Tiling contractors struggle to staff the laying of large-format floor tiles. The heaviest need two people on their knees, and one badly set tile shows across a whole hall. They need a floor tile laying robot that spreads the adhesive, sets each tile against its neighbours and moves on along the row, so that the crew only has to keep it supplied.

It will be built by a specialist maker and sold through dealers, who also train crews and do repairs. They want ordinary replacement parts, access with hand tools, and a standard tool face for grippers of their own.

The robot works indoors on level screeds, among people, cement dust and splashes. It reaches each floor by goods hoist and passes through ordinary doorways. No mains lead may trail over fresh tiles. Adhesive comes from the site's mixing pump. The robot must not tip with the heaviest tile, wherever its controls let it work.

| Need | Target or limit |
|---|---|
| Heaviest tile | 47.5 kg |
| Largest tile | 750 × 1,500 mm |
| Joint width and step between tiles | within 0.5 mm |
| Tiles carried on board | two of the heaviest |
| Clear doorway, any tile store taken off | 900 × 2,000 mm |
| Mass without tiles and adhesive | 900 kg at most |
| Work on one charge | 6 hours |
| On-board supply | 48 V DC |
| Tool face | ISO 9409-1-100-6-M8 |
| Adhesive filling hose | 1¼ inch cam-lock |
| Stop functions | ISO 13849-1, PL d |
| Volume | 100 a year |
| List price | €180,000 at most |

The designer's answer:

**What the tile asks for**

A 47.5 kg tile weighs 466 N. It must be taken from a store, turned flat, carried over the fresh bed and set to 0.5 mm. The hard case is holding it far out on a machine narrow enough for a 900 mm doorway.

Stored flat, a 750 mm tile would add at least 750 mm to the robot's side. Standing on edge and leaning 23 degrees, the tiles need a rack that projects about 520 mm. The rack comes off with five M8 screws. Each tile must then be turned through 67 degrees to lie flat.

**An arm, not a gantry**

A gantry would be stiff, but its beams would have to reach about 1.1 m ahead and 0.9 m to the side, then fold within the doorway. A four-axis palletising arm folds but can't turn the tile flat. I choose six axes.

The shoulder stands 680 mm above the floor. The upper arm is 935 mm long and the forearm 880 mm. Folded, the elbow's axis is at 680 + 935 × cos 10.5° = 1,599 mm, which leaves room for its cover and cables under a 2,000 mm lintel.

**Staying on four wheels**

The waist axis is only 10 mm behind the front axle, so every load ahead of it tries to tip the robot. At 1,110 mm ahead, the tile alone gives 466 N × 1.10 m = 513 Nm. Wheels set wide enough for full reach wouldn't pass the door, and folding outriggers would stand on fresh adhesive or laid tiles.

Instead, a safety-rated zone monitor limits cups and wrist to 1,110 mm ahead and 900 mm beside the waist, with a separate limit over the rack. I estimate that 400 Nm still hold a 780 kg robot down there, of which ramped starts and stops use up to 250. Both figures need a tilt test.

**Moving along the row**

Two driven wheels with castors would have to swing the whole chassis to change rows. Four wheels steered through ±95 degrees let it crab across with its heading kept. Each hub drive gives 80 Nm on a 100 mm radius, or 800 N, at about 0.7 m/s.

Turning a wheel on the spot at twice its even share of the loaded robot's 920 kg takes about 0.7 × 4,510 N × 0.07 m / 4 = 55 Nm, against 55 rated and 150 at peak. A crossed-roller ring carries the wheel's load, so the steering gearmotor sees torque only.

The one-sided leg is 100 × 12.7 mm S355. With two wheels carrying 920 kg, its bending stress at the top axle screw's hole is 4,510 N × 72 mm / 2,450 mm³ = 133 MPa. Scrubbing sideways at the same friction adds 0.7 × 4,510 N × 0.185 m = 584 Nm where the bend begins: (325 + 584) Nm / 2,690 mm³ = 338 MPa. That is too near the yield of 355, so the leg must be thicker.

**Drives for the arm**

With the arm straight out, the tile puts 466 N × 2.37 m = 1,100 Nm on the shoulder. With the arm's own weight I estimate 2,820 Nm. The motor and cycloidal reducer give 19.1 × 185 × 0.83 = 2,930 Nm, rated at 2,900. The waist bearing carries 3,300 Nm of tilt.

The elbow needs an estimated 1,320 Nm and has 1,385. Forearm roll needs 386 and has 415. Wrist pitch needs 466 × 0.55 for the tile and an estimated 130 Nm for gripper and wrist, or 386 Nm, and has 400. These margins are thin. The zone limits keep the shoulder well inside full reach. The elbow can still meet its full load when the upper arm leans back, and wrist pitch sees about 386 × cos 23° = 355 Nm at each pick from the rack. Waist and flange turn about upright axes while laying, so their 960 and 100 Nm mainly accelerate the load.

Cycloidal reducers serve the three heavy joints. Strain-wave units keep the outer three light. Waist and forearm roll have hollow reducers with the motor alongside, so cables pass through the middle. The waist turns 395 degrees; half of that over 720 mm of free cable is 274 degrees a metre, against 360 allowed.

**Links that are light enough**

The shoulder is already at 97 % of its rating. The same sections in steel would weigh 2.9 times as much, so the links are aluminium: A356 castings, with a 6061 tube for the forearm.

At 100 a year, sand casting gives hollow shapes without the price of a die. It asks for 1.2 degrees of draft, 3 mm of machining stock and openings for the cores. The upper arm is a closed box with two ribs, because the forearm hangs beside it and twists it. Bearing and reducer seats are machined, with pilots to centre the joints and pins to clock them.

The base stands on twelve M12 screws on a 250 mm circle. The full moment adds 4 × 2,820 / (12 × 0.25) = 3.8 kN to the worst one, against 40 kN of preload.

**A steel chassis as ballast**

Weight low down helps here, so the frame is welded from laser-cut S235 plate and two tubes. Each steering ring's seat and its motor's pilot are bored in one set-up after welding. Cabinet and skirts are coated sheet. The large covers are moulded in ABS, and the elbow and wrist caps are sintered in PA12, which needs no mould.

Even so, the whole robot would weigh only 750 kg, 30 short of what the stability estimate assumes. Three T-shaped plates, 16 mm thick, are therefore stacked on the rear wheels' bed and welded there, clear of the steering motors. They weigh 31 kg. Their centre lies 0.66 m behind the front axle, so they hold the robot down with 301 N × 0.66 m = 199 Nm.

**An even bed from one nozzle**

A row of fixed nozzles would leave many outlets to clean. One nozzle runs 245 mm to each side over an open trough, and vanes plough the paste on toward the ends. The stainless comb is 798 mm wide, enough for a 750 mm tile, with 10 mm notches at 20 mm centres.

The robot backs away as it combs. Two 750 N jacks then lift the trough 60 mm so that the tile can be set in front of it.

**Holding and setting within 0.5 mm**

Four 125 mm cups pull about 3 kN at 70 kPa, over six times the tile's weight. At the rack it hangs mostly by friction: at an assumed 0.5, 0.5 × (3,000 − 182) = 1,400 N against 466 × cos 23° = 429 N. Dusty and wet tiles have to be tested. Stops round each cup keep the suction from bending the tile. A check valve and reservoir hold the vacuum if power fails.

Arm accuracy alone won't give 0.5 mm from a rolling base. Two cameras with line lasers run out toward the tile's corners and measure joint and step while it is still held. Vibrators bed it down. Two feet at the rear are lowered to stop the frame rocking.

**Power, dust and people**

Two 48 V, 75 Ah packs hold 7.2 kWh, which allows an average of 1.2 kW for six hours. They ride in a drawer that unplugs them as it opens, and two people lift each 39 kg pack. Fans blow filtered air into the electrical columns to keep dust out. Against splashes the whole robot has still to be tested. Scanners, bumper, edge sensors and stop buttons feed one safety relay, and spring brakes hold the arm.

**Assembly and service**

The frame is welded, bored and coated first, then takes wheels, spreader, arm base, pump and cabinet. The arm is built from the base out, with the shoulder and elbow drives as bench-built cartridges and the looms threaded as it grows. Gripper, batteries and rack follow.

In service, the front deck slides out forward and bares the front steering motors, the tank comes out through the cabinet's back after its thumb screws are undone, and joints 1 to 4 have grease nipples. The forearm roll's gear, though, is shrunk on at 200 °C and needs a fit that hand tools can undo.

**Check against the brief**

- **Heaviest tile:** to be tested, for stability and for the forearm roll bearing; by estimate the drives hold it within their rated torque, but with only 3 to 8 % in hand, so arm and gripper must be weighed and the torques worked out again. That bearing is a weak spot: with forearm and tool level and in line, tile and gripper take about 940 of its 1,120 Nm of tilt. The weight of forearm and wrist takes nearly all the rest, which leaves next to nothing for stops. The zone monitor must therefore also keep forearm and tool from lining up near level, a pose that neither picking nor laying needs; how far they must stay bent has still to be worked out from the tilt in a hard stop.
- **Largest tile:** to be tested. Laid lengthwise at the 1,110 mm limit, its near edge falls right at the comb, with no reserve. So it comes down near edge first: tilted 15 degrees, that edge draws in by 750 × (1 − cos 15°) = 26 mm, passes the comb and comes level below the lifted trough. On its long side in the rack its centre stands only about 740 mm up, and the rack's zone opens at 750, so it must be gripped a little above centre. Camera view of the far corners also needs proof.
- **Joint and step:** to be tested.
- **Tiles carried:** met; two weigh 932 N, of which the front arm takes 932 × 305 / 395 = 720 N. Even without its strut that gives 720 N × 512 mm / 1,660 mm³ = 222 MPa, against a yield of 355.
- **Doorway:** met, about 827 mm wide without the rack and 1,790 mm high over the elbow's cable loop. The goods hoist isn't shown: the robot is about 2.1 m long as drawn, and the buyer must give the platform's size and load.
- **Mass:** met at 750 + 31 = 781 kg with the ballast plates. The stability estimate assumes 780, and a lighter robot tips sooner, so the tilt test must be done at the true mass. The plates bring steering on the spot up to its rated torque.
- **Six hours:** to be tested.
- **48 V and filling coupling:** met, by 48 V packs and a 1¼ inch cam-lock elbow.
- **Tool face:** met. Screws, pilot and pin follow the standard, and so does the flange, at 125 mm across. The screws would fit on 116 mm too, but a gripper that centres on the rim wouldn't.
- **PL d:** scanners and relay are rated for it; the whole chain is to be validated.
- **Volume:** not shown. The processes need few dedicated tools, but hours and suppliers' capacity for 100 a year have to be worked out.
- **Price:** not costed. Sand castings, laser-cut sheet and catalogue drives serve it.

Three more limits remain. The tank holds about 23 litres, and at 3 mm under the comb plus 5 mm of ribs that covers less than 3 m², so refills are frequent; the buyer has yet to say whether the crew can keep up. The robot is for level floors only and travels folded. The gripper's cable twists 180 / 0.51 = 353 degrees a metre, close to its limit of 360, so its free run must not come out any shorter.

**Three things still to settle**

The model that follows has no figure yet for how far forearm and tool must stay bent. It also still has the 12.7 mm wheel legs and the shrunk-on gear. All three hold up any release.

design.py (build123d, millimetres) builds the pieces and their assembly, and ends with product, the parts list, where each made piece names the folder of its shop programs. Part 1 of 6:

FILE: design.py
"""Floor tile laying robot: a four-wheel-steered chassis with an adhesive spreader, a six-axis arm and a vacuum gripper."""

import functools
import math

from build123d import *


# Stock sheet and plate, and the inside radii of their bends
THIN, SHEET, HEAVY = 0.91, 1.9, 3.04
PLATE_5, PLATE_6, PLATE_10, PLATE_13, PLATE_16 = 4.76, 6.35, 9.53, 12.7, 15.88
BEND_R = {SHEET: 2, HEAVY: 4, PLATE_5: 6, PLATE_10: 19, PLATE_13: 27.5}
PITCH = {3: 0.5, 4: 0.7, 5: 0.8, 6: 1, 8: 1.25, 10: 1.5, 12: 1.75, 22: 1.5, 25: 1.5}
CLEAR = {3: 3.4, 4: 4.5, 5: 5.5, 6: 6.6, 8: 9, 10: 11, 12: 13.5}
CLINCH_HOLE = {4: 5.4, 5: 6.4, 6: 8.7}
DRAFT, STOCK, LEAD, PLAY = 1.2, 3, 0.5, 0.04  # sand castings: degrees and machining stock; lead-in and play of pilots
SLOPE = math.tan(math.radians(DRAFT))
EDGE_BREAK = 0.3  # cut edges that a hand meets
PIN_HOLE, SMALL_PIN_HOLE = 8.3, 6.3  # depths: a diamond pin is captive between two blind holes
WIDE_PLAY = 0.12  # pilots over 140, the J5 flange and the J6 adapter
SHRUNK, BEARING_FIT, KEY_W, KEY_PLAY = 0.07, 0.03, 6, 0.3  # the J4 gear drops on at 200 C and shrinks tight; keys to DIN 6885, h9 in sliding keyways D10

# Chassis
HALF, LENGTH, DECK_Z, FRAME_X = 400, 970, 405, 390
TOP_Z = DECK_Z - HEAVY
FRAME_Z = TOP_Z - PLATE_13
FRONT_Y, REAR_Y, BAY_Y0, BAY_Y1 = 15, 964, 312, 718
RAIL_H, FLOOR_Z, BELLY_Z, SLOT_X = 50, 98, 82, 120
RAIL_Z, RAIL_X = FRAME_Z - RAIL_H, FRAME_X - PLATE_13
TRACK, AXLES, WHEEL_D, WHEEL_W = 560, (170, 865), 200, 70
LEG_Z, LEG_X, RING_Z, BED_Z = 212, 66, 234, 252  # wheel leg, slewing ring and wheel bed
RING_D, RING_TOP, STEER_PILOT = 150, RING_Z + 20, 62
BED_TOP = BED_Z + PLATE_13
PAD_Z, WEB_X = 360, 160
HATCH_Y, HATCH_Z, HATCH_GAP = (330, 697), (90, 358), 2
LOCKS, HINGE_Z = [(403, 303), (403, 131)], (321, 122)
SKIN_X = FRAME_X + SHEET

# Spreader
SPREAD_X, TROUGH_Y, TROUGH_Z, COMB_Z, NOTCH = 405, (-176, -45), 95, 3, 10
BEAM_Y, BEAM_Z = -72, (200, 358)
JACK, GUIDE, LIFT, ROD_D = (357, -105), (302, -105), 60, 15.875
INLET, TRAVERSE = (150, 228), 245  # the nozzle runs this far to each side of the middle

# Cabinet and pump
CAB_Y, CAB_Z, CAB_X, COLUMN_X = 450, 1125, 398, 200
ROOF_Y, SHOULDER_Z, BROW_Y, BROW_Z = 877, 992, 635, 930
LINTEL_Y, LINTEL_Z, BRIDGE_Z, FOOT = 462, 1068, 1119, 35
BACKPLATE_X = COLUMN_X + 12
TANK, TANK_D, TANK_Z, SEAM = (50, 700), 256, (470, 1020), 0.4
LIDAR, PEDESTAL_D, PEDESTAL_H = (262, 512), 120, 88

# Tile rack
TUBE, TUBE_WALL, TUBE_R, RACK_Y, RACK_Z = 25.4, 3, 4, (150, 545), 373
RACK_TIP, RACK_HEEL, RACK_POST, RACK_TOP, RACK_LEAN, HEAD_LAP = -910, -835, -465, 930, 23, 18

# Arm: axes, links and the pose
J1_Y, J2_Z, UPPER_ARM, FOREARM, OFFSET, FLANGE = 180, 680, 935, 880, 50, 230
LEAN, DROOP = 10.5, 37
# Safety-rated limits of the distance from the waist axis, for the cups and for the wrist centre alike; "ahead" is within 45 degrees of the front.
# Over the rack, and only while both are higher than PICK_Z, the wrist may go further, until the point midway between the two meets the third limit.
# They hold whatever the load, so no tile weight has to be entered. With the heaviest tile at any tilt, an empty tank and the rack at its worst
# (empty ahead, full beside), 400 Nm still hold the 780 kg robot on its wheels. Starts and stops of arm and wheels are ramped to add 250 Nm at most.
SAFE_REACH, PICK_Z = {"ahead": 1110, "beside": 900, "midway, over the rack": 980}, 750
WORK_REACH = SAFE_REACH["beside"] - 40
BASE_D, BASE_TOP, BASE_FLOOR, FOOT_D, FOOT_T = 224, 524, 447, 276, 22
TURRET_HALF, TURRET_TOP, TURRET_Z, TURRET_X, TURRET_WALL, TURRET_TAIL = 125, 120, -152, (-110, 130), 22, 222
J2_FACE, J3_FACE, OUTPUT_X, ADAPTER_T = -134, -136, -200, 10
ARM_X, HUB_R, WAIST = (-168, -252), (135, 110), 650
BARREL_R, BARREL_X, ELBOW_COVER_X, NECK_R, J4_FACE, CAP_SEAT = 112, 74, 178, 97, -150, 113
TUBE_D, TUBE_Z, SPIGOT_D, SPIGOT_BORE, SPIGOT_L = 158.75, (-222, -580), 144, 122, 30
CHEEK_X, CHEEK_R, CHEEK_TOP, FORK_COVER_X = (50, 100), 91, (68, 252), 126
WRIST_X, WRIST_Y, WRIST_Z, WRIST_D, CROWN_Z = 48, 64, -160, 152, 100

# Drives
J1_CENTRES, J1_TEETH, J1_BELT_Z, J1_MOTOR_Z = 139, (40, 60), -112, -84
J4_MODULE, J4_TEETH, J4_GEAR_Z, J4_SEAT, GEAR_W = 1.5, (44, 60), -106, -78, 14
J4_CENTRES = J4_MODULE * sum(J4_TEETH) / 2
J5_CENTRES, J5_TEETH, J5_BELT_X, CHEEK_FLOOR, BEARING_FLOOR, J5_SWING = 190, (24, 32), 112, 86, 74, 129
RATIO = {"J1": 81, "J2": 185, "J3": 171, "J4": 160, "J5": 160, "J6": 100}
BELT_PITCH, BELT_W, PULLEY_HUB = 5, 15, 7
SHOULDER_L = 240
LOOM_D, GLAND_M, GLAND_HOLE, LEAD_GLAND_M = 18, 25, 25.5, 22
J3_RANGE = (-225, 28)
# Servo frames: square, pilot, bolt circle, bolt, shaft, shaft length, key width, key top from the axis
FRAME_130, FRAME_80, FRAME_60 = (130, 110, 145, 8, 22, 57, 6, 13.5), (80, 70, 90, 6, 19, 35, 6, 12), (60, 50, 70, 5, 14, 30, 5, 9)

# Gripper, from the flange face
NECK_D, NECK_H, TOOL_D, TOOL_PILOT = 114, 60, 125, 63
CUP_PLATE, CUP_Z, CUP_H = (320, 250), -274, 35
GRIP_X, GRIP_Y, GRIP_Z = 160, (-243, 85), -NECK_H - PLATE_13
CARRIER_Z = -NECK_H + PLATE_13
HOOD_X, HOOD_Y, HOOD_Z = 175, (-402, -130), 35
CAMERA = (357, -368)
ISOLATOR_H, ISOLATOR_STUD = 20, 20

STEEL, BODY, ALU, ALU_SHEET, CAST, INOX = "mild steel S235", "steel DC01", "aluminium 6061-T6", "aluminium 5052-H32", "aluminium A356", "stainless steel 304"
STRONG = "structural steel S355"
ORANGE, GREY, PALE, DARK, BLACK, SILVER = "#f05a24 paint", "#8f918c paint", "#cbc9bf paint", "#3a3b3a paint", "#222222 plastic", "aluminium"


# ---------------------------------------------------------------- Sketches and features
# A feature runs along one axis from level a to level b. Its sketch lies in (y, z), (x, z) or (x, y).

PLANES = {"x": (Plane.YZ, 1), "y": (Plane.XZ, -1), "z": (Plane.XY, 1)}
WAYS = {sign + axis: Vector(*(k * (axis == other) for other in "xyz")) for axis in "xyz" for sign, k in (("+", 1), ("-", -1))}
CENTRE = [(0, 0)]
PIECES, TAPS = {}, []


def plane(axis, level):
    base, sense = PLANES[axis]
    return base.offset(sense * level)


def spot(axis, level, at):
    return plane(axis, level).from_local_coords((*at, 0))


def facing(way, level, at=(0, 0), spin=0):
    """A place whose z points along way."""
    axis = way[1]
    return Plane(spot(axis, level, at), plane(axis, 0).x_dir, WAYS[way]).location * Rot(0, 0, spin)


def places(way, level, at, spin=0):
    return [facing(way, level, p, spin) for p in at]


def ring_of(circle, count, first=0, centre=(0, 0)):
    turns = [math.radians(first + 360 * k / count) for k in range(count)]
    return [(centre[0] + circle / 2 * math.cos(t), centre[1] + circle / 2 * math.sin(t)) for t in turns]


def grid(us, vs):
    return [(u, v) for u in us for v in vs]


def shifted(points, by):
    return [(u + by[0], v + by[1]) for u, v in points]


def both(size, centre=0):
    return (centre - size, centre + size)


def mirrored(half):
    """A closed outline from its right half."""
    return half + [(-c[0], *c[1:]) for c in reversed(half) if c[0]]


def outline(corners):
    """A face through corners (u, v), or (u, v, radius); a negative radius is a chamfer."""
    ends = []
    for k, corner in enumerate(corners):
        here, size = Vector(corner[:2]), corner[2] if len(corner) > 2 else 0
        back, ahead = ((Vector(corners[j % len(corners)][:2]) - here).normalized() for j in (k - 1, k + 1))
        half = math.radians(back.get_angle(ahead)) / 2
        reach = size / math.tan(half) if size > 0 else -size
        crown = here + (back + ahead).normalized() * (size / math.sin(half) - size) if size > 0 else None
        ends.append((here + back * reach, crown, here + ahead * reach))
    edges = []
    for (start, crown, end), (following, _, _) in zip(ends, ends[1:] + ends[:1]):
        if crown is not None:
            edges.append(Edge.make_three_point_arc(start, crown, end))
        edges += [Edge.make_line(a, b) for a, b in ((start, end), (end, following))[crown is not None:] if (b - a).length > 1e-6]
    face = Face(Wire(edges))
    return face if face.normal_at().Z > 0 else -face


def rect(us, vs, radius=0):
    return [(us[0], vs[0], radius), (us[1], vs[0], radius), (us[1], vs[1], radius), (us[0], vs[1], radius)]


def discs(d, at=CENTRE):
    with BuildSketch() as sketch:
        with Locations(*at):
            Circle(d / 2)
    return sketch.sketch


def slots(length, width, at, angle=0):
    with BuildSketch() as sketch:
        with Locations(*at):
            SlotOverall(length, width, rotation=angle)
    return sketch.sketch


def beside(path, gap, closed=False):
    """The corners of a line that runs gap to the left of path."""
    points, out = [Vector(p[:2]) for p in path], []
    for k, here in enumerate(points):
        runs = [(points[(j + 1) % len(points)] - points[j]).normalized() for j in (k - 1, k) if closed or 0 <= j < len(points) - 1]
        left = sum((Vector(-run.Y, run.X) for run in runs), Vector()).normalized()
        moved = here + left * (gap / left.dot(Vector(-runs[0].Y, runs[0].X)))
        out.append((moved.X, moved.Y, runs[0].cross(runs[-1]).Z))
    return out


def inset(corners, wall):
    """An anticlockwise outline drawn in by a wall."""
    return [(u, v, max(c[2] - math.copysign(wall, turn), 1) if len(c) > 2 and c[2] else 0) for (u, v, turn), c in zip(beside(corners, wall, True), corners)]


def pad(axis, shape, a, b, mode=Mode.ADD, taper=0):
    sketch = outline(shape) if isinstance(shape, list) else shape
    extrude(plane(axis, a) * sketch, abs(b - a), dir=WAYS["+" + axis] * math.copysign(1, b - a), taper=taper, mode=mode)


def cut(axis, shape, a, b, taper=0):
    pad(axis, shape, a, b, Mode.SUBTRACT, taper)


def boss(axis, d, a, b, at=CENTRE):
    pad(axis, discs(d, at), a, b)


def holes(axis, d, a, b, at=CENTRE):
    cut(axis, discs(d, at), a, b)


def blend(axis, sections, mode=Mode.ADD, ruled=True):
    """A loft through (level, corners)."""
    loft([plane(axis, level) * outline(corners) for level, corners in sections], ruled=ruled, mode=mode)


def eased_blend(axis, sections, reach):
    """A ruled loft whose creases are rounded, from that far before each to that far after it."""
    def toward(here, there, share):
        return (here[0] + (there[0] - here[0]) * share, [tuple(u + (v - u) * share for u, v in zip(a, b)) for a, b in zip(here[1], there[1])])

    def run(here, there):
        return min(math.dist((here[0], *a[:2]), (there[0], *b[:2])) for a, b in zip(here[1], there[1]))

    end = sections[0]
    for before, crease, after in zip(sections, sections[1:], sections[2:]):
        start = toward(crease, before, reach / run(crease, before))
        blend(axis, [end, start])
        end = toward(crease, after, reach / run(crease, after))
        blend(axis, [start, toward(crease, toward(start, end, 0.5), 0.5), end], ruled=False)
    blend(axis, [end, sections[-1]])


def turned(axis, profile, at=(0, 0), mode=Mode.ADD):
    """A profile of (radius, level) revolved about the axis through at."""
    way, origin = WAYS["+" + axis], spot(axis, 0, at)
    across = plane(axis, 0).x_dir
    revolve(Plane(origin, across, across.cross(way)) * outline(profile), Axis(origin, way), mode=mode)


def seat(axis, d, mouth, floor, at=(0, 0)):
    """A bore that locates, with its lead-in."""
    deeper = math.copysign(LEAD, floor - mouth)
    turned(axis, [(0, mouth), (d / 2 + LEAD, mouth), (d / 2, mouth + deeper), (d / 2, floor), (0, floor)], at, Mode.SUBTRACT)


def thread(axis, m, a, b, at=CENTRE, male=False, pitch=None):
    """Lists a thread of the piece at hand."""
    TAPS.extend({"male": male, "d": m, "pitch": pitch or PITCH[m], "from": tuple(spot(axis, a, p)), "to": tuple(spot(axis, b, p))} for p in at)


def tapped(axis, m, a, b, at=CENTRE, blind=False):
    """Tapped holes from the mouth at a; a blind one is drilled three pitches deeper."""
    holes(axis, m, a, b, at)
    if blind:
        holes(axis, round(m - PITCH[m] + 0.01, 1), b, b + math.copysign(3 * PITCH[m], b - a), at)
    thread(axis, m, a, b, at)


def folded(axis, path, t, a, b, radius=None):
    """Sheet bent along path, with its thickness to the left."""
    r, other = radius or BEND_R[t], beside(path, t)
    bent = lambda turn, outer: 0 if abs(turn) < 1e-9 else r + t * ((turn > 0) == outer)
    pad(axis, [(*p, bent(q[2], True)) for p, q in zip(path, other)] + [(*q[:2], bent(q[2], False)) for q in reversed(other)], a, b)


def piece(entry):
    """Enters a piece in the parts list under its function's name."""
    def enter(make):
        @functools.cache
        @functools.wraps(make)
        def build():
            TAPS.clear()
            part = make()
            build.taps = list(TAPS)
            if TAPS and ("bought" in entry or any(tap["male"] for tap in TAPS)):
                entry["threads"] = list(TAPS)
            return part
        build.title = make.__name__[5:].replace("_", " ").capitalize()
        PIECES[build.title] = entry if "bought" in entry else {"folder": make.__name__[5:], **entry}
        return build
    return enter


def made(material, finish, **more):
    return piece({"material": material, "finish": finish, **more})


def bought(name, grams=None, finish="steel", **more):
    return piece({"bought": name, "finish": finish, **({"grams": grams} if grams else {}), **more})


# ---------------------------------------------------------------- Standard parts
# Cap screws are of class 12.9, the others of 10.9. All are set with medium threadlocker, but for the thumb screws and those of the plastic covers.

HEADS = {"Cap": ("ISO4762", {3: 5.5, 4: 7, 5: 8.5, 6: 10, 8: 13, 10: 16, 12: 18}), "Button": ("ISO7380", {4: 7.6, 5: 9.5, 6: 10.5, 8: 14}), "Sunk": ("ISO10642", {6: 13.44, 8: 17.92})}
KEYS = {"Cap": {3: 2.5, 4: 3, 5: 4, 6: 5, 8: 6, 10: 8, 12: 10}, "Button": {4: 2.5, 5: 3, 6: 4, 8: 5}, "Sunk": {6: 4, 8: 5}}


def hexagon(across):
    return ring_of(across / math.cos(math.radians(30)), 6)


@functools.cache
def screw(kind, m, length):
    standard, heads = HEADS[kind]
    r, tip = heads[m] / 2, min(0.6, 0.12 * m)
    head = {"Cap": [(m / 2, 0), (r, 0), (r, m, -0.1 * m), (0, m)],
            "Button": [(m / 2, 0), (r, 0), (r, 0.08 * m), (0.9 * r, 0.22 * m), (0.42 * r, 0.55 * m), (0, 0.55 * m)],
            "Sunk": [(m / 2, m / 2 - r), (r, 0), (0, 0)]}[kind]
    with BuildPart() as part:
        turned("z", [(0, -length), (m / 2, -length, -tip), *head])
        cut("z", hexagon(KEYS[kind][m]), head[-1][1], head[-1][1] - (0.55 if kind == "Cap" else 0.35) * m)
    PIECES[f"{kind} screw M{m}x{length}"] = {"bought": f"{standard} M{m}x{length}"}
    return part.part


def plain_ring(outer, bore, height):
    with BuildPart() as part:
        turned("z", rect((bore / 2, outer / 2), (0, height)))
    return part.part


def clinch_nut(m, body, height):
    with BuildPart() as part:
        turned("z", [(m / 2, -0.9), (CLINCH_HOLE[m] / 2, -0.9), (CLINCH_HOLE[m] / 2, 0), (body / 2, 0), (body / 2, height), (m / 2, height)])
    return part.part


def o_ring(bore, cord):
    with BuildPart() as part:
        Torus((bore + cord) / 2, cord / 2)
    return part.part


def panel_nut(m, pitch, across, height):
    with BuildPart() as part:
        pad("z", hexagon(across), 0, height)
        holes("z", m, 0, height)
        thread("z", m, 0, height, pitch=pitch)
    return part.part


def panel_part(head, m, pitch, depth):
    """A round unit for a panel hole: its head (a profile) on z = 0, its threaded barrel below."""
    with BuildPart() as part:
        turned("z", [(0, -depth), (m / 2, -depth, -1), (m / 2, 0), *head])
        thread("z", m, 0, -depth, male=True, pitch=pitch)
    return part.part


@bought("lock nut M22x1.5 for panel units", 6, BLACK)
def make_panel_nut():
    return panel_nut(22, 1.5, 27, 5)


@bought("knurled thumb screw M6x12", 12, "blackened steel")
def make_thumb_screw():
    return panel_part([(9, 0), (9, 7, -1), (0, 7)], 6, 1, 12)


@bought("CLINCH M4")
def make_clinch_nut_m4():
    return clinch_nut(4, 7.9, 2)


@bought("CLINCH M4", finish="stainless steel", material="stainless steel 420")
def make_stainless_clinch_nut():
    return clinch_nut(4, 7.9, 2)


PORT_D = 16


@bought("blanking plug 16 for 3 mm walls, push-in", 2, "black rubber", material="rubber EPDM")
def make_port_plug():
    r = PORT_D / 2
    with BuildPart() as part:
        turned("z", [(0, -6), (r - 0.5, -6), (r + 0.5, -3.4), (r, -3.4), (r, 0), (r + 3, 0), (r + 3, 1.5, -1), (r - 2, 1.5), (r - 2, -3), (0, -3)])
    return part.part


@bought("CLINCH M5")
def make_clinch_nut_m5():
    return clinch_nut(5, 8.7, 2)


@bought("CLINCH M6")
def make_clinch_nut_m6():
    return clinch_nut(6, 11, 4)


@bought("ISO7089 M8")
def make_washer_m8():
    return plain_ring(16, 8.4, 1.6)


@bought("ISO7089 M10")
def make_washer_m10():
    return plain_ring(20, 10.5, 2)


@bought("ISO7089 M12")
def make_washer_m12():
    return plain_ring(24, 13, 2.5)


@bought("STANDOFF M4x12")
def make_plate_standoff():
    with BuildPart() as part:
        turned("z", rect((2, 3.55), (0, 12)))
    return part.part


@bought("STANDOFF M3x8")
def make_board_standoff():
    return plain_ring(4.2, 3, 8)


@bought("STANDOFF M6x6")
def make_door_standoff():
    return plain_ring(CLINCH_HOLE[6], 6, 6)


def grub_screw(m):
    with BuildPart() as part:
        turned("z", [(0, -6), (m / 2, -6, -0.12 * m), (m / 2, 0), (0, 0)])
        cut("z", hexagon(m / 2), 0, -2.3)
    return part.part


@bought("ISO4026 M4x6")
def make_set_screw():
    return grub_screw(4)


@bought("ISO4026 M6x6")
def make_drain_plug():
    """Set with thread sealant."""
    return grub_screw(6)


GREASE_WAY = 5


def grease_port(axis, mouth, end, at=(0, 0)):
    """A drilling for grease, tapped M6 at its mouth for a nipple or a plug."""
    holes(axis, GREASE_WAY, mouth, end, [at])
    tapped(axis, 6, mouth, mouth + math.copysign(8, end - mouth), [at])


def dowel(d, length):
    with BuildPart() as part:
        turned("z", [(0, 0), (d / 2, 0, -d / 10), (d / 2, length, -d / 10), (0, length)])
    return part.part


@bought("ISO2338 8x16")
def make_dowel():
    return dowel(8, 16)


def diamond_pin(d, length):
    """Its round shank is pressed in on the bench. Its head bears on two lands, on +y and -y, and floats 0.1 each way along x: it clocks what a pilot centres."""
    r, land, neck = d / 2 - 0.01, d / 10, length / 2
    crest = math.sqrt(r * r - land * land)
    with BuildPart() as part:
        turned("z", [(0, 0), (d / 2, 0, -d / 10), (d / 2, neck), (r, neck), (r, length, -d / 10), (0, length)])
        for side in (1, -1):
            cut("z", [(side * x, y) for x, y in ((land, crest), (0.35 * d, 0), (land, -crest), (land, -d), (d, -d), (d, d), (land, d))], neck, length)
    return part.part


@bought("diamond locating pin 8 x 16, hardened, shank m6, head f7", 5)
def make_diamond_pin():
    return diamond_pin(8, 16)


@bought("diamond locating pin 5 x 12, hardened, shank m6, head f7", 1.5)
def make_small_diamond_pin():
    return diamond_pin(5, 12)


def clocking(way, level, at, centre=(0, 0)):
    """The places of diamond pins round a centre, their heads along way and their flats toward the centre."""
    axis = way[1]
    return [Plane(spot(axis, level, centre) + spot(axis, 0, p), spot(axis, 0, p), WAYS[way]).location for p in at]


# ---------------------------------------------------------------- Chassis frame: laser-cut plates and two tubes, welded

WHEELS = grid(both(TRACK / 2), AXLES)
DECK_SCREWS = grid((*both(372), *both(300)), (470, 945))
DECK_HOLD = grid(both(330), (45, 375))
COLUMN_WAY_X = 304
COLUMN_WAYS = [rect(both(68, x), (602, 712), 15) for x in both(COLUMN_WAY_X)]
FOOT_CIRCLE = 250  # the arm's screws stand on washers and are set to 40 kN: 130 MPa on the cast foot
FOOT_BOLTS, FOOT_DOWELS = ring_of(FOOT_CIRCLE, 12, 15), ring_of(FOOT_CIRCLE, 2)
PUMP_BOLTS = grid(both(48, TANK[0]), (640, 690))
TANK_POSTS = [(TANK[0] - 120, TANK[1] + 110), (TANK[0] + 55, TANK[1] + 145)]
BEAM_BUFFERS = grid(both(290), (376,))
BEAM_BOLTS = grid((*range(-210, 211, 70), *both(350)), (378,))
BEAM_TAB, BEAM_TAB_Z, TAB_RELIEF = 35, (270, 314), 4
TAB_BOLTS, TAB_HOLE = grid(both(371), (283, 301)), 7  # ISO 273 coarse, for a welded beam
SKIRT_SCREWS = [(y, 374) for y in (60, 300, 730, 925)] + [(y, BED_Z + PLATE_13 / 2) for y in (235, 925)]
RACK_BOLTS = [(y, 352) for y in (195, 350, 500)] + [(195, BED_Z + PLATE_13 / 2), (500, 260)]
FOOT_JACKS, GUARD_SCREWS, REAR_WAYS = grid(both(190), (REAR_Y + BEAM_Y - JACK[1],)), grid(both(368), (255, 315)), grid(both(110), (330,))
JACK_BOLTS, SCANNER_BOLTS, FRONT_SCANNER = grid(both(22), (225, 295)), grid(both(28), (0,)), (-220, 270)
SHELF_X = 285
SHELF_SCREWS = {side: grid(both(22, side * SHELF_X), (262,)) for side in (1, -1)}
FOOT_SCREWS = [p for x, _ in FOOT_JACKS for p in shifted(JACK_BOLTS, (x, 0))]
HUB_WAY_X = 185
BED_CLAMPS = grid(both(HUB_WAY_X), both(60))  # they hold the frame on the mill
SLEW_OUTER, SLEW_INNER, STEER_BOLTS = ring_of(132, 6), ring_of(72, 6, 30), ring_of(104, 4, 45)
AXLE_BOLTS = ring_of(70, 6, 30, (0, WHEEL_D / 2))
WAY_Z, CROSS, CROSS_WALL, CROSS_R, CROSS_Y = 330, (50.8, 38.1), 3, 4, (440, 545)
# The adhesive hose comes down through the front bulkhead, where a clip holds it at this slope
HOSE_D, HOSE_X, HOSE_Z, HOSE_SLOPE, HOSE_WAY = 32, 28, 436, 70, (-35, 95)
CLIP_R, CLIP_REACH, CLIP_SCREW = HOSE_D / 2 + 3, 45, (BAY_Y0 - PLATE_13 - 8, 315)
LUG_X = HOSE_X + CLIP_R
PACK_Y, DOCK_Z, DOCK_BOLTS = both(77, 511), 235, grid(both(42), (0,))
DOCK_SCREWS = [p for y in PACK_Y for p in shifted(DOCK_BOLTS, (y, DOCK_Z))]


@made(STEEL, DARK)
def make_top_plate():
    with BuildPart() as part:
        pad("z", rect(both(HALF), (0, LENGTH), 3), FRAME_Z, TOP_Z)
        holes("z", FOOT_D + 14, FRAME_Z, TOP_Z, [(0, J1_Y)])
        cut("z", rect(both(SLOT_X), (J1_Y, 615), 10), FRAME_Z, TOP_Z)
        holes("z", 140, FRAME_Z, TOP_Z, WHEELS)
        for way in COLUMN_WAYS:
            cut("z", inset(way, -3), FRAME_Z, TOP_Z)
        tapped("z", 6, TOP_Z, FRAME_Z, DECK_SCREWS + DECK_HOLD)
        tapped("z", 8, TOP_Z, FRAME_Z, PUMP_BOLTS + TANK_POSTS)
    return part.part


@made(STEEL, DARK)
def make_side_rail():
    with BuildPart() as part:
        pad("x", rect((FRONT_Y + PLATE_6, REAR_Y - PLATE_13), (RAIL_Z, FRAME_Z)), 0, PLATE_13)
        tapped("x", 5, PLATE_13, 0, SKIRT_SCREWS[:4])
        tapped("x", 8, PLATE_13, 0, RACK_BOLTS[:3])
    return part.part


@made(STEEL, DARK)
def make_cross_rail():
    with BuildPart() as part:
        pad("x", rect((0, CROSS[0]), (-CROSS[1], 0), CROSS_R), -RAIL_X, RAIL_X)
        cut("x", inset(rect((0, CROSS[0]), (-CROSS[1], 0), CROSS_R), CROSS_WALL), -RAIL_X, RAIL_X)
        holes("z", 6.5, -CROSS[1], CROSS_WALL - CROSS[1], [(0, CROSS[0] / 2)])  # vent
    return part.part


@made(STEEL, "#5d615c paint")
def make_front_wall():
    with BuildPart() as part:
        pad("y", rect(both(FRAME_X), (BED_Z, FRAME_Z)), FRONT_Y, FRONT_Y + PLATE_6)
        holes("y", 40, FRONT_Y, FRONT_Y + PLATE_6, grid(both(215), (300,)))
        holes("y", TAB_HOLE, FRONT_Y, FRONT_Y + PLATE_6, TAB_BOLTS)
        tapped("y", 6, FRONT_Y, FRONT_Y + PLATE_6, BEAM_BOLTS + TRAVERSE_SCREWS)
    return part.part


@made(STEEL, GREY)
def make_rear_wall():
    with BuildPart() as part:
        pad("y", mirrored([(FRAME_X, 190, 5), (FRAME_X, FRAME_Z)]), REAR_Y - PLATE_13, REAR_Y)
        for x in both(TRACK / 2):
            cut("y", rect(both(55, x), (150, RING_Z - 2), 10), REAR_Y - PLATE_13, REAR_Y)  # the wheel's leg swings through
        holes("y", 32, REAR_Y - PLATE_13, REAR_Y, REAR_WAYS)
        tapped("y", 6, REAR_Y, REAR_Y - PLATE_13, FOOT_SCREWS + GUARD_SCREWS + SHELF_SCREWS[1] + SHELF_SCREWS[-1])
    return part.part


def bulkhead(notch):
    with BuildPart() as part:
        pad("y", mirrored([(FRAME_X, BELLY_Z), (FRAME_X, RAIL_Z), (RAIL_X, RAIL_Z), (RAIL_X, FRAME_Z)]), 0, PLATE_13)
        holes("y", 56, 0, PLATE_13, grid((-300, -215, 215, 300), (WAY_Z,)))
        if notch:
            cut("y", rect(both(WEB_X + 15), (PAD_Z - PLATE_16, FRAME_Z)), 0, PLATE_13)
            cut("y", rect((-85, LUG_X + PLATE_10), (285, PAD_Z)), 0, PLATE_13)
            cut("y", rect(HOSE_WAY, (125, 292), 6), 0, PLATE_13)
    return part.part


@made(STEEL, DARK)
def make_front_bulkhead():
    return bulkhead(True)


@made(STEEL, DARK)
def make_rear_bulkhead():
    return bulkhead(False)


@made(STEEL, DARK)
def make_hose_lug():
    with BuildPart() as part:
        pad("x", rect((CLIP_SCREW[0] - 12, BAY_Y0 + 6), both(14, CLIP_SCREW[1]), 4), LUG_X, LUG_X + PLATE_10)
        tapped("x", 6, LUG_X, LUG_X + PLATE_10, [CLIP_SCREW])
    return part.part


@bought("rubber-lined P-clip 32 x 20, long tab, for M6", 30, "zinc steel")
def make_hose_clip():
    """About the hose's axis."""
    with BuildPart() as part:
        boss("z", 2 * CLIP_R, -10, 10)
        pad("z", rect((HOSE_D / 2, CLIP_R), (-CLIP_REACH - 9, 0)), -10, 10)
        holes("z", HOSE_D + 0.2, -10, 10)
        holes("x", CLEAR[6], 0, CLIP_R, [(-CLIP_REACH, 0)])
    return part.part


def wheel_bed(ys, axle, window):
    """The seat of each slewing ring and the pilot of its motor are bored in one set-up, after welding."""
    with BuildPart() as part:
        pad("z", rect(both(FRAME_X), ys), BED_Z, BED_TOP)
        cut("z", window, BED_Z, BED_TOP)
        holes("z", 24, BED_Z, BED_TOP, grid(both(HUB_WAY_X), (axle,)))
        holes("z", CLEAR[6], BED_Z, BED_TOP, shifted(BED_CLAMPS, (0, axle)))
        for x in both(TRACK / 2):
            seat("z", RING_D, BED_Z, RING_TOP, (x, axle))
            holes("z", STEER_PILOT, RING_TOP, BED_TOP, [(x, axle)])
            tapped("z", 8, BED_TOP, RING_TOP, [(x + u, axle + v) for u, v in SLEW_OUTER])
            tapped("z", 6, BED_TOP, RING_TOP, [(x + u, axle + v) for u, v in STEER_BOLTS])
        for side in (1, -1):
            tapped("x", 5, side * FRAME_X, side * (FRAME_X - 12), [p for p in SKIRT_SCREWS[4:] if ys[0] < p[0] < ys[1]], True)
        if ys[0] < RACK_BOLTS[3][0]:
            tapped("x", 8, -FRAME_X, 16 - FRAME_X, [RACK_BOLTS[3]], True)
            cut("z", rect(HOSE_WAY, (axle, ys[1])), BED_Z, BED_TOP)
    return part.part


@made(STEEL, DARK)
def make_front_bed():
    return wheel_bed((FRONT_Y + PLATE_6, BAY_Y0 - PLATE_13), AXLES[0], rect(both(WEB_X - 12), (50, 275), 15))


@made(STEEL, DARK)
def make_rear_bed():
    return wheel_bed((BAY_Y1 + PLATE_13, REAR_Y - PLATE_13), AXLES[1], rect(both(WEB_X - 12), (760, 920), 15))


@made(STEEL, DARK)
def make_ballast_plate():
    """Three lie on the rear bed, clear of its motors, leads and clamps."""
    with BuildPart() as part:
        pad("z", mirrored([(285, 739, 3), (285, 797, 3), (168, 797, 5), (168, 943, 3)]), 0, PLATE_16)
    return part.part


@made(STEEL, DARK)
def make_pad_web():
    with BuildPart() as part:
        pad("x", rect((FRONT_Y + PLATE_6, BAY_Y0 - PLATE_13), (BED_TOP, PAD_Z - PLATE_16)), 0, PLATE_6)
        cut("x", rect((CLIP_SCREW[0] - 8, BAY_Y0), both(8, CLIP_SCREW[1]), 4), 0, PLATE_6)  # a driver reaches the hose clip through it
    return part.part


@made(STEEL, DARK)
def make_arm_pad():
    with BuildPart() as part:
        pad("z", rect(both(WEB_X + 15), (FRONT_Y + PLATE_6 - J1_Y, 150)), PAD_Z - PLATE_16, PAD_Z)
        holes("z", 160, PAD_Z - PLATE_16, PAD_Z)
        tapped("z", 12, PAD_Z, PAD_Z - PLATE_16, FOOT_BOLTS)
        holes("z", 7.98, PAD_Z - PIN_HOLE, PAD_Z, FOOT_DOWELS)
        tapped("z", CLEAT_M, PAD_Z, PAD_Z - PLATE_16, [PAD_CLEAT_AT])
    return part.part


@made(STEEL, DARK)
def make_bay_floor():
    with BuildPart() as part:
        pad("z", rect(both(FRAME_X), (BAY_Y0, BAY_Y1)), FLOOR_Z - PLATE_16, FLOOR_Z)
    return part.part


@made(STEEL, DARK)
def make_bay_end():
    with BuildPart() as part:
        pad("x", rect((BAY_Y0, BAY_Y1), (FLOOR_Z, RAIL_Z)), -FRAME_X, -RAIL_X)
        tapped("x", 8, -FRAME_X, -RAIL_X, RACK_BOLTS[4:])
        tapped("x", 6, -RAIL_X, -FRAME_X, DOCK_SCREWS)
    return part.part


# ---------------------------------------------------------------- Battery drawer
# The packs are drawn out on ball slides, and lifted off one at a time by two people. The drawer's stroke plugs and unplugs them: all leads stay with the frame.

DRAWER_X, DRAWER_Y, DRAWER_HALF, DRAWER_Z, DRAWER_PULL = 365, sum(PACK_Y) / 2, 160, (107, 184), 750
SLIDE_T, SLIDE_Z, STAGE = 19, 142, DRAWER_PULL / 2
GUIDE_TAPS, DRAWER_SCREWS = grid((*both(330), *both(110)), (0,)), grid((*both(290), *both(70)), (0,))
PACK, PACK_X, PACK_FEET, PACK_FOOT_D = (660, 150, 192), 5, grid(both(280), both(50)), 24
PACK_Z, PACK_LIFT = DRAWER_Z[0] + HEAVY, 30
DOCK, BLADE_H, BLADE_T = (68, 54, 50), 24, 4
BLADES = {-20: 28, 0: 20, 20: 28}  # place and length; the pilot and CAN contacts in the middle part first, so that the power blades part without load
SLIDE = "telescopic ball slide 76 x 19, 730 long, travel 750, 160 kg a pair, locks in and out"


def dovetail(foot, half, top):
    return [(foot, -half), (top, 4 - half), (top, half - 4), (foot, half)]


def slide_stop(level, z, lug):
    """A lug on one member runs in a groove of the next."""
    if lug:
        pad("y", rect((10 - DRAWER_X, 30 - DRAWER_X), both(3, z)), level - 2, level + 0.1)
    else:
        cut("y", rect((10 - DRAWER_X, 30 - DRAWER_X + STAGE), both(3.5, z)), level - 2.5, level)


@made(STEEL, DARK)
def make_bay_guide():
    with BuildPart() as part:
        pad("y", rect((-RAIL_X, DRAWER_X), both(SLIDE_Z - FLOOR_Z)), -PLATE_10, 0)
        tapped("y", 6, 0, -PLATE_10, GUIDE_TAPS)
    return part.part


@bought(SLIDE, 1900, "zinc steel")
def make_outer_slide():
    with BuildPart() as part:
        pad("x", rect((0, 17), both(38)), -DRAWER_X, DRAWER_X)
        cut("x", dovetail(6, 35, 17), -DRAWER_X, DRAWER_X)
        slide_stop(6, 20, False)
        holes("y", CLEAR[6], 0, 6, GUIDE_TAPS)
        holes("y", 12, 2.5, 6, GUIDE_TAPS)
    return part.part


@bought(SLIDE, 1400, "zinc steel")
def make_middle_slide():
    with BuildPart() as part:
        pad("x", dovetail(6.05, 34.95, 17), -DRAWER_X, DRAWER_X)
        cut("x", dovetail(11, 24, 17), -DRAWER_X, DRAWER_X)
        slide_stop(6, 20, True)
        slide_stop(11, -14, False)
        holes("y", 12, 6, 11, GUIDE_TAPS)
    return part.part


@bought(SLIDE, 1000, "zinc steel")
def make_inner_slide():
    with BuildPart() as part:
        pad("x", dovetail(11.05, 23.95, 17), -DRAWER_X, DRAWER_X)
        pad("x", rect((17, SLIDE_T), both(19)), -DRAWER_X, DRAWER_X)
        pad("x", rect((13, 17), both(8)), DRAWER_X, DRAWER_X + 12)  # release lever
        slide_stop(11, -14, True)
        holes("y", 12, 11, SLIDE_T, GUIDE_TAPS)
        tapped("y", 6, SLIDE_T, 11.05, DRAWER_SCREWS)
    return part.part


@made("galvanised steel DX51D", "zinc steel")
def make_battery_tray():
    (floor, top), bend = DRAWER_Z, HEAVY + BEND_R[HEAVY]
    with BuildPart() as part:
        folded("x", [(-DRAWER_HALF, top), (-DRAWER_HALF, floor), (DRAWER_HALF, floor), (DRAWER_HALF, top)], HEAVY, -DRAWER_X, DRAWER_X - bend - 4)
        folded("y", [(DRAWER_X - 30, floor), (DRAWER_X, floor), (DRAWER_X, floor + 24)], HEAVY, -80, 80)  # pull
        holes("y", CLEAR[6], -DRAWER_HALF, DRAWER_HALF, shifted(DRAWER_SCREWS, (0, SLIDE_Z)))
        holes("z", PACK_FOOT_D + 0.6, floor, PACK_Z, [p for y in PACK_Y for p in shifted(PACK_FEET, (PACK_X, y - DRAWER_Y))])
    return part.part


@bought("quick-change battery pack LiFePO4 48 V 75 Ah, steel case, with protection (BMS), thermistor, CAN and a recessed blind-mate socket 175 A, for use in parallel", 39000, "#30343a paint")
def make_battery():
    length, width, height = PACK
    with BuildPart() as part:
        pad("x", rect(both(width / 2), (0, height), 5), -length / 2, length / 2)
        for at in PACK_FEET:
            turned("z", [(0, -8), (4, -8), (PACK_FOOT_D / 2, -HEAVY), (PACK_FOOT_D / 2, 0), (0, 0)], at)  # finds its hole from 8 aside
        for x in both(length / 2 - 70):
            cut("z", rect(both(32, x), both(60), 8), height - 40, height)
            boss("y", 18, -60, 60, [(x, height - 10)])  # handle
        level = DOCK_Z - PACK_Z
        for y, reach in BLADES.items():  # upright slots, whose sprung contacts lie on the blades: the pack's height needn't be true
            cut("x", rect(both(BLADE_T / 2, y), (level - BLADE_H / 2 - PACK_LIFT - 1, level + BLADE_H / 2 + 3)), -length / 2, reach - length / 2)
    return part.part


@bought("blind-mate battery plug 175 A, floating, two blades with pilot and CAN contacts, two stud terminals a pole", 380, BLACK)
def make_battery_plug():
    (width, height, depth), half = DOCK, BLADE_T / 2
    with BuildPart() as part:
        pad("z", rect(both(width / 2), both(height / 2), 4), 0, depth)
        pad("z", rect(both(width / 2 + 16), both(12), 4), 0, 8)
        for x, reach in BLADES.items():
            pad("y", [(x - half, depth), (x + half, depth), (x + half, depth + reach, -1.5), (x - half, depth + reach, -1.5)], -BLADE_H / 2, BLADE_H / 2)
        holes("z", CLEAR[6], 0, 8, DOCK_BOLTS)
    return part.part


# ---------------------------------------------------------------- Deck, skirts and battery hatch

@made(BODY, ORANGE)
def make_deck():
    """Lifts and slides out forward, past the arm's base, and bares the front steering motors."""
    with BuildPart() as part:
        pad("z", mirrored([(HALF, 0, 3), (HALF, CAB_Y - 0.5)]), TOP_Z, DECK_Z)
        cut("z", rect(both(SLOT_X), (J1_Y - SLOT_X, LENGTH), SLOT_X), TOP_Z, DECK_Z)
        holes("z", CLEAR[6], TOP_Z, DECK_Z, DECK_HOLD)
    return part.part


@made(BODY, ORANGE)
def make_rear_deck():
    """Under a column; the far one lies turned over."""
    with BuildPart() as part:
        pad("z", [(SLOT_X, CAB_Y), (HALF, CAB_Y), (HALF, LENGTH, 3), (SLOT_X, LENGTH)], TOP_Z, DECK_Z)
        cut("z", COLUMN_WAYS[1], TOP_Z, DECK_Z)
        holes("z", 130, TOP_Z, DECK_Z, WHEELS[-1:])  # the steering motor lifts out here
        holes("z", CLEAR[6], TOP_Z, DECK_Z, [p for p in DECK_SCREWS if p[0] > 0])
    return part.part


@bought("frame grommet 136 x 110 for 3 mm sheet, push-in, with foam lips", 30, "black rubber", material="rubber EPDM")
def make_frame_grommet():
    way = COLUMN_WAYS[1]
    with BuildPart() as part:
        blend("z", [(TOP_Z - 4, inset(way, 0.6)), (TOP_Z, inset(way, -0.6))])
        pad("z", way, TOP_Z, DECK_Z)
        pad("z", inset(way, -5), DECK_Z, DECK_Z + 2.5)
        cut("z", inset(way, 2), TOP_Z - 4, DECK_Z + 2.5)
    return part.part


SKIRT = [(FRONT_Y, FRAME_Z), (FRONT_Y, 282), (113, 182, 5), (220, 182, 5), (288, 80, 3), (742, 80, 3), (811, 186, 5), (REAR_Y, 190), (REAR_Y, FRAME_Z)]
RANGE_SENSORS, MARKERS = [(280, 312), (750, 312)], [(299, 125), (736, 125)]
HINGE_Y, HINGE_REACH = HATCH_Y[1] + HATCH_GAP / 2, 12
SKIRT_HINGE, HATCH_HINGE = ([(y, z + dz) for z in HINGE_Z for dz in both(13)] for y in (HINGE_Y + HINGE_REACH, HINGE_Y - HINGE_REACH))
HATCH_LAMPS = grid((638,), (317, 288))


def skirt(hatch):
    with BuildPart() as part:
        pad("x", SKIRT, 0, SHEET)
        holes("x", CLEAR[5], 0, SHEET, SKIRT_SCREWS)
        for y, z in RANGE_SENSORS[1 - hatch:]:
            cut("x", rect(both(16, y), both(23, z)), 0, SHEET)
        if hatch:
            cut("x", rect((HATCH_Y[0] - HATCH_GAP, HATCH_Y[1] + HATCH_GAP), (HATCH_Z[0] - HATCH_GAP, HATCH_Z[1] + HATCH_GAP), 3), 0, SHEET)
            holes("x", CLINCH_HOLE[4], SHEET, 0, SKIRT_HINGE)
        else:
            holes("x", CLEAR[8], 0, SHEET, RACK_BOLTS)
    return part.part


@made(BODY, GREY)
def make_hatch_skirt():
    return skirt(True)


@made(BODY, GREY)
def make_rack_skirt():
    return skirt(False)

@made(BODY, GREY)
def make_hatch():
    with BuildPart() as part:
        folded("y", [(SKIN_X, HATCH_Z[0]), (SKIN_X, HATCH_Z[1] - SHEET), (SKIN_X + 10, HATCH_Z[1] - SHEET)], SHEET, *HATCH_Y)
        holes("x", 22.5, FRAME_X, SKIN_X, LOCKS)
        holes("x", 8.2, FRAME_X, SKIN_X, HATCH_LAMPS)
        cut("x", slots(120, 3, [(437, 272)], 90), FRAME_X, SKIN_X)  # vent
        holes("x", CLINCH_HOLE[4], SKIN_X, FRAME_X, HATCH_HINGE)
    return part.part


HINGE = "screw-on hinge 40 x 44, stainless"
KNUCKLES = {1: [(-22, -8), (8, 22)], -1: [(-7.9, 7.9)]}


def hinge_leaf(side, pin=5, foot=0):
    """pin, foot: how far the hinge's axis and this leaf stand off the fixed leaf's seat."""
    with BuildPart() as part:
        pad("x", rect((side * 5, side * 20), both(22), 2), foot, foot + 3)
        for zs in KNUCKLES[side]:
            boss("z", 8, *zs, [(pin, 0)])
            pad("z", [(pin - 2, 0), (foot + 1, side * 7), (foot + 3, side * 8), (pin + 2, 0)], *zs)
        holes("x", CLEAR[4], foot, foot + 3, grid((side * HINGE_REACH,), both(13)))
        if side > 0:
            boss("z", 4, -20, 20, [(pin, 0)])
        else:
            holes("z", 4.1, -20, 20, [(pin, 0)])
    return part.part


@bought(HINGE, 25, "stainless steel")
def make_fixed_leaf():
    return hinge_leaf(1)


@bought(HINGE, 20, "stainless steel")
def make_moving_leaf():
    return hinge_leaf(-1)


LOCK = "quarter-turn cam lock M22 with spring detent, cam 85"


@bought(LOCK, 40, "#4a4640 paint")
def make_lock_barrel():
    with BuildPart() as part:
        turned("z", [(6, -9), (14, -9), (14, -SHEET), (11, -SHEET), (11, 4), (6, 4)])
        thread("z", 22, -SHEET, 4, male=True, pitch=1.5)
    return part.part


@bought(LOCK, 50, "#4a4640 paint")
def make_lock_spindle():
    with BuildPart() as part:
        turned("z", [(0, -11), (5.95, -11), (5.95, 4.1), (9, 4.1), (9, 6, -0.5), (0, 6)])
        folded("y", [(-85, -3.9), (-60, -3.9), (-42, -11), (10, -11)], SHEET, -10, 10)
        cut("z", rect(both(1), both(9)), 4.6, 6)
    return part.part


@bought("bezel nut M22x1.5 for cam locks", 8, "#4a4640 paint")
def make_lock_bezel():
    with BuildPart() as part:
        turned("z", [(11, 0), (17, 0), (17, 4, -1.5), (11, 4)])
        thread("z", 22, 0, 4, pitch=1.5)
    return part.part


@bought("safety ultrasonic sensor, protective field 1 m, 120 degrees wide, two channels, PL d, 24 V 1 W, snap-in, 40 x 54", 60, "#3c3d44 plastic")
def make_range_sensor():
    with BuildPart() as part:
        pad("z", rect(both(20), both(27), 2), 0, 2)
        pad("y", mirrored([(15.9, 0), (15.9, -2), (16.4, -2), (15.5, -8), (15.5, -20)]), -22.9, 22.9)
        for side in (1, -1):
            cut("y", rect((side * 12.5, side * 14.7), (-20, -0.5)), -23, 23)
    return part.part


@bought("self-adhesive reflector strip 22 x 54", 4, "#d8dcf5 plastic")
def make_reflector():
    with BuildPart() as part:
        pad("z", rect(both(11), both(27), 3), 0, 1.5)
    return part.part


@bought("sight plug 8 for the battery's lamps, push-in", 1, BLACK, material="rubber")
def make_sight_plug():
    with BuildPart() as part:
        turned("z", [(0, -5), (3.6, -5), (4.7, -SHEET), (4.1, -SHEET), (4.1, 0), (7, 0), (7, 2, -1), (0, 2)])
    return part.part


# ---------------------------------------------------------------- Wheel modules, about the steering axis but for the wheel

HUB_KEYWAY = 12.8
SLEW = "crossed roller slewing ring 50 x 150 x 20, sealed"
STEER = "flat servo gearmotor 48 V 400 W, planetary 50:1, absolute encoder"
HUB_DRIVE = "wheel hub motor 48 V 750 W, planetary 40:1, brake and encoder, polyurethane tyre 200 x 70"


@bought(SLEW, 1400)
def make_slewing_outer():
    with BuildPart() as part:
        turned("z", [(50, RING_Z), (RING_D / 2 - PLAY / 4, RING_Z), (RING_D / 2 - PLAY / 4, RING_TOP, -LEAD), (50, RING_TOP), (50, RING_Z + 14), (54, RING_Z + 10), (50, RING_Z + 6)])
        holes("z", CLEAR[8], RING_Z, RING_TOP, SLEW_OUTER)
    return part.part


@bought(SLEW, 800)
def make_slewing_inner():
    with BuildPart() as part:
        turned("z", [(25, RING_Z), (49.95, RING_Z), (49.95, RING_Z + 6), (53.95, RING_Z + 10), (49.95, RING_Z + 14), (49.95, RING_TOP - 1), (25, RING_TOP - 1)])
        tapped("z", 8, RING_Z, RING_TOP - 1, SLEW_INNER)
    return part.part


@bought(STEER, 3600, "#2c2e30 paint")
def make_steering_motor():
    with BuildPart() as part:
        turned("z", [(10.05, -6), (STEER_PILOT / 2 - PLAY / 4, -6, -LEAD), (STEER_PILOT / 2 - PLAY / 4, 0), (59, 0), (59, 9), (44, 9), (44, 58), (46, 58), (46, 104), (36, 106), (36, 122, -2), (0, 122), (0, 40), (28.05, 40), (28.05, 10), (10.05, 10)])
        holes("z", CLEAR[6], 0, 9, STEER_BOLTS)
        pad("z", rect(both(12), (30, 58)), 104, 120)  # plug
    return part.part


@bought(STEER, 700)
def make_steering_shaft():
    with BuildPart() as part:
        turned("z", [(0, -40), (10, -40, -1), (10, 10.1), (28, 10.1), (28, 39.9), (0, 39.9)])
        pad("z", rect((0, 12.5), both(2.98)), -38, -15)  # key 6 x 6
    return part.part


@made("steel C45", "blackened steel")
def make_steering_hub():
    foot = LEG_Z + PLATE_13
    with BuildPart() as part:
        turned("z", [(10.02, foot, -LEAD), (47, foot, -LEAD), (47, RING_Z, -LEAD), (25 - PLAY / 2, RING_Z), (25 - PLAY / 2, BED_Z - 2, -LEAD), (10.02, BED_Z - 2, -LEAD)])
        cut("z", rect((0, HUB_KEYWAY), both(KEY_W / 2)), foot, BED_Z)
        holes("z", CLEAR[8], foot, RING_Z, SLEW_INNER)
    return part.part


@made(STRONG, DARK)
def make_wheel_leg():
    with BuildPart() as part:
        folded("y", [(-LEG_X, 50), (-LEG_X, LEG_Z), (70, LEG_Z)], PLATE_13, -50, 50)
        pad("x", rect(both(50), (50, 300), 50 - 1e-9), -120, 80, Mode.INTERSECT)
        pad("z", rect((-120, 55), both(50), 45), 0, 300, Mode.INTERSECT)
        holes("z", CLEAR[8], LEG_Z, LEG_Z + PLATE_13, SLEW_INNER)
        holes("z", 24, LEG_Z, LEG_Z + PLATE_13)  # clears the steering shaft
        holes("x", CLEAR[8], -LEG_X, -LEG_X - PLATE_13, AXLE_BOLTS)
        holes("x", 36, -LEG_X, -LEG_X - PLATE_13, [(0, WHEEL_D / 2)])
    return part.part


@bought(HUB_DRIVE, 5200, "#2c2e30 paint")
def make_hub_drive():
    with BuildPart() as part:
        turned("x", [(0, -LEG_X - 16), (12, -LEG_X - 16), (12, -LEG_X - 9), (17.8, -LEG_X - 9), (17.8, -LEG_X), (46, -LEG_X), (46, -28), (62, -28), (62, 22), (0, 22)], (0, WHEEL_D / 2))
        tapped("x", 8, -LEG_X, 16 - LEG_X, AXLE_BOLTS)
    return part.part


@bought(HUB_DRIVE, 4300, "#ecdcc8 plastic")
def make_wheel():
    half, r = WHEEL_W / 2, WHEEL_D / 2
    with BuildPart() as part:
        turned("x", [(46.1, -half), (r, -half, 5), (r, half, 5), (0, half), (0, 22.1), (62.1, 22.1), (62.1, -28.1), (46.1, -28.1)], (0, r))
    return part.part


# ---------------------------------------------------------------- Adhesive spreader

GUIDE_BOLTS = grid(both(17), (215, 245))
CHEEK_SCREWS = [(-55, 258), (-5, 258)]
SONAR, FRONT_STOP, BEAM_WAYS = (-15, 212), (-28, 318), grid((*both(JACK[0] - 45), 30, FRONT_SCANNER[0] + 65), (325,))
STAND_SCREWS = grid((0,), (305, 335))
BEAM_PORTS = grid(both(225), (-18,))  # for greasing the nozzle's axis
NOZZLE_Y, TAIL_Z, CARRIAGE_Y, CARRIAGE_Z, CARRIAGE_HALF = BEAM_Y - 30, 174, FRONT_Y - 21, 191, 45
SWIVEL_Y, SWIVEL_Z, SWIVEL_ARM, TAIL_L, TAIL_DIP, SWIVEL_TURN = 38, 212, 30, 22, 45, 45
INLET_SCREWS, TRAVERSE_SCREWS = grid(both(32), (CARRIAGE_Y,)), grid((*both(255), *both(85)), (274,))
COMB_SCREWS = [(x, 32) for x in range(-372, 373, 93)]
BRIDGE_TOP, STAND_TOP = TROUGH_Z + PLATE_5, 470
JACK_SCREWS, GUIDE_SCREWS = ([p for x in both(at[0]) for p in shifted(bolts, (x, 0))] for at, bolts in ((JACK, JACK_BOLTS), (GUIDE, GUIDE_BOLTS)))


@made(STEEL, PALE)
def make_front_beam():
    with BuildPart() as part:
        folded("x", [(FRONT_Y - HEAVY, FRAME_Z - 2), (FRONT_Y - HEAVY, BEAM_Z[1]), (BEAM_Y, BEAM_Z[1]), (BEAM_Y, BEAM_Z[0] - 8), (BEAM_Y + 30, BEAM_Z[0] - 8)], HEAVY, -FRAME_X, FRAME_X)
        face = (BEAM_Y, BEAM_Y + HEAVY)
        holes("y", CLEAR[6], FRONT_Y - HEAVY, FRONT_Y, BEAM_BOLTS)
        holes("y", 14, *face, BEAM_WAYS)
        holes("z", PORT_D, BEAM_Z[1] - HEAVY, BEAM_Z[1], BEAM_PORTS)
        holes("y", CLINCH_HOLE[6], *face, JACK_SCREWS + GUIDE_SCREWS)
        holes("y", CLINCH_HOLE[5], *face, STAND_SCREWS + shifted(SCANNER_BOLTS, FRONT_SCANNER))
    return part.part


@bought("cable grommet 14 x 7 for 3 mm sheet, push-in", 2, "black rubber", material="rubber EPDM")
def make_grommet():
    with BuildPart() as part:
        turned("z", [(3.5, -7), (6.4, -7), (7.6, -HEAVY), (7, -HEAVY), (7, 0), (10, 0), (10, 2.5, -1), (3.5, 2.5)])
    return part.part


@bought("self-adhesive rubber buffer 50 x 20 x 5", 6, "black rubber", material="rubber EPDM")
def make_beam_buffer():
    with BuildPart() as part:
        pad("z", rect(both(25), both(10), 6), 0, 5)
    return part.part


def beam_end(side):
    """Its tab is screwed to the front wall from behind, and takes the comb's drag and the jacks' thrust."""
    outer, root = HEAVY * (side > 0), FRONT_Y - HEAVY - BEND_R[HEAVY] - TAB_RELIEF
    with BuildPart() as part:
        pad("x", rect((BEAM_Y, FRONT_Y), (BEAM_Z[0] - 8, BEAM_Z[1]), 2), 0, HEAVY)
        cut("x", rect((root, FRONT_Y + TAB_RELIEF), (BEAM_TAB_Z[0] - TAB_RELIEF, BEAM_TAB_Z[1] + TAB_RELIEF), 2), 0, HEAVY)
        folded("z", [(outer, root), (outer, FRONT_Y), (outer - side * BEAM_TAB, FRONT_Y)][::side], HEAVY, *BEAM_TAB_Z)
        holes("y", CLINCH_HOLE[6], FRONT_Y, FRONT_Y - HEAVY, [(x + outer - side * (FRAME_X + HEAVY), z) for x, z in TAB_BOLTS if side * x > 0])
        holes("x", 24.5, 0, HEAVY, [SONAR])
        holes("x", CLINCH_HOLE[5], HEAVY, 0, CHEEK_SCREWS)
        if side < 0:
            holes("x", 22.5, 0, HEAVY, [FRONT_STOP])  # stop button for whoever loads the rack
    return part.part


@made(STEEL, "#e6dccd paint")
def make_beam_end():
    return beam_end(1)


@made(STEEL, "#e6dccd paint")
def make_far_beam_end():
    return beam_end(-1)


@made(STEEL, "#e6dccd paint")
def make_sonar_plate():
    with BuildPart() as part:
        pad("x", rect((BEAM_Y, 22), (165, 272), 4), 0, HEAVY)
        holes("x", 22.5, 0, HEAVY, [SONAR])
        holes("x", CLEAR[5], 0, HEAVY, CHEEK_SCREWS)
    return part.part


@bought("safe ultrasonic sensor for floor edges, beam 45 degrees down, two channels, 24 V 1 W, 62 face, M22", 110, "#55585a plastic")
def make_sonar():
    return panel_part([(31, 0), (31, 5, -1), (23, 5), (21, 1.5), (0, 1.5)], 22, 1.5, 30)


LIFT_JACK = "servo cylinder with screw jack 48 V 60 W, 750 N, stroke 60, self-locking, with encoder"


def jack_case():
    back = BEAM_Y - JACK[1]
    with BuildPart() as part:
        pad("z", rect(both(15), (-30, back), 3), 185, 315)
        pad("y", rect(both(29), (212, 308), 3), back - 6, back)
        pad("y", rect(both(15), (280, 322), 4), -45, 0)  # motor
        holes("y", CLEAR[6], back - 6, back, JACK_BOLTS)
        holes("z", 20.1, 185, 200)
        holes("z", 24.1, 200, 210 + LIFT)
    return part.part


@bought(LIFT_JACK, 1500, "#d9d2c4 paint")
def make_lift_jack():
    return jack_case()


@bought(LIFT_JACK, 250, "chrome")
def make_lift_rod():
    with BuildPart() as part:
        boss("z", 20, BRIDGE_TOP, 200)
        boss("z", 24, 200, 210)
        tapped("z", 8, BRIDGE_TOP, BRIDGE_TOP + 20)
    return part.part


@bought("linear ball bushing unit 5/8 inch, long, with mounting flange", 420, PALE)
def make_guide_block():
    back = BEAM_Y - GUIDE[1]
    with BuildPart() as part:
        pad("z", rect(both(22), (-18, 18), 3), 170, 205)
        pad("z", rect(both(11), (-14, back)), 195, 255)
        pad("y", rect(both(24), (205, 255), 2), back - 6, back)
        holes("y", CLEAR[6], back - 6, back, GUIDE_BOLTS)
        holes("z", ROD_D + PLAY, 170, 255)
    return part.part


@made("hardened shaft steel", "chrome")
def make_guide_rod():
    with BuildPart() as part:
        turned("z", [(0, 0), (ROD_D / 2, 0, -LEAD), (ROD_D / 2, 150, -1), (0, 150)])
        tapped("z", 8, 0, 16, blind=True)
    return part.part


TROUGH_X, TROUGH_END_Y, BLADE_SCREWS = SPREAD_X - SHEET - HEAVY, (TROUGH_Y[0] - 4, TROUGH_Y[1] + 6), grid(range(-164, -70, 30), (36,))


@made(INOX, "stainless steel")
def make_trough_front():
    with BuildPart() as part:
        folded("x", [(TROUGH_Y[0] + 14, TROUGH_Z), (TROUGH_Y[0], TROUGH_Z), (TROUGH_Y[0], 20)], SHEET, -TROUGH_X, TROUGH_X)
        holes("y", CLINCH_HOLE[4], TROUGH_Y[0], TROUGH_Y[0] + SHEET, COMB_SCREWS)
    return part.part


@made(INOX, "stainless steel")
def make_trough_back():
    """The trough is a screed box, open to the floor. The pump lays a heap before the wheels roll and stops early, so the comb has used it up before the lift raises it."""
    with BuildPart() as part:
        folded("x", [(TROUGH_Y[1] - 45, 10), (TROUGH_Y[1], 45), (TROUGH_Y[1], TROUGH_Z), (TROUGH_Y[1] - 14, TROUGH_Z)], SHEET, -TROUGH_X, TROUGH_X)
    return part.part


VANE, VANE_TAB, VANE_Z = ((195, -88), (340, TROUGH_Y[0] + SHEET)), 24, (20, 52)
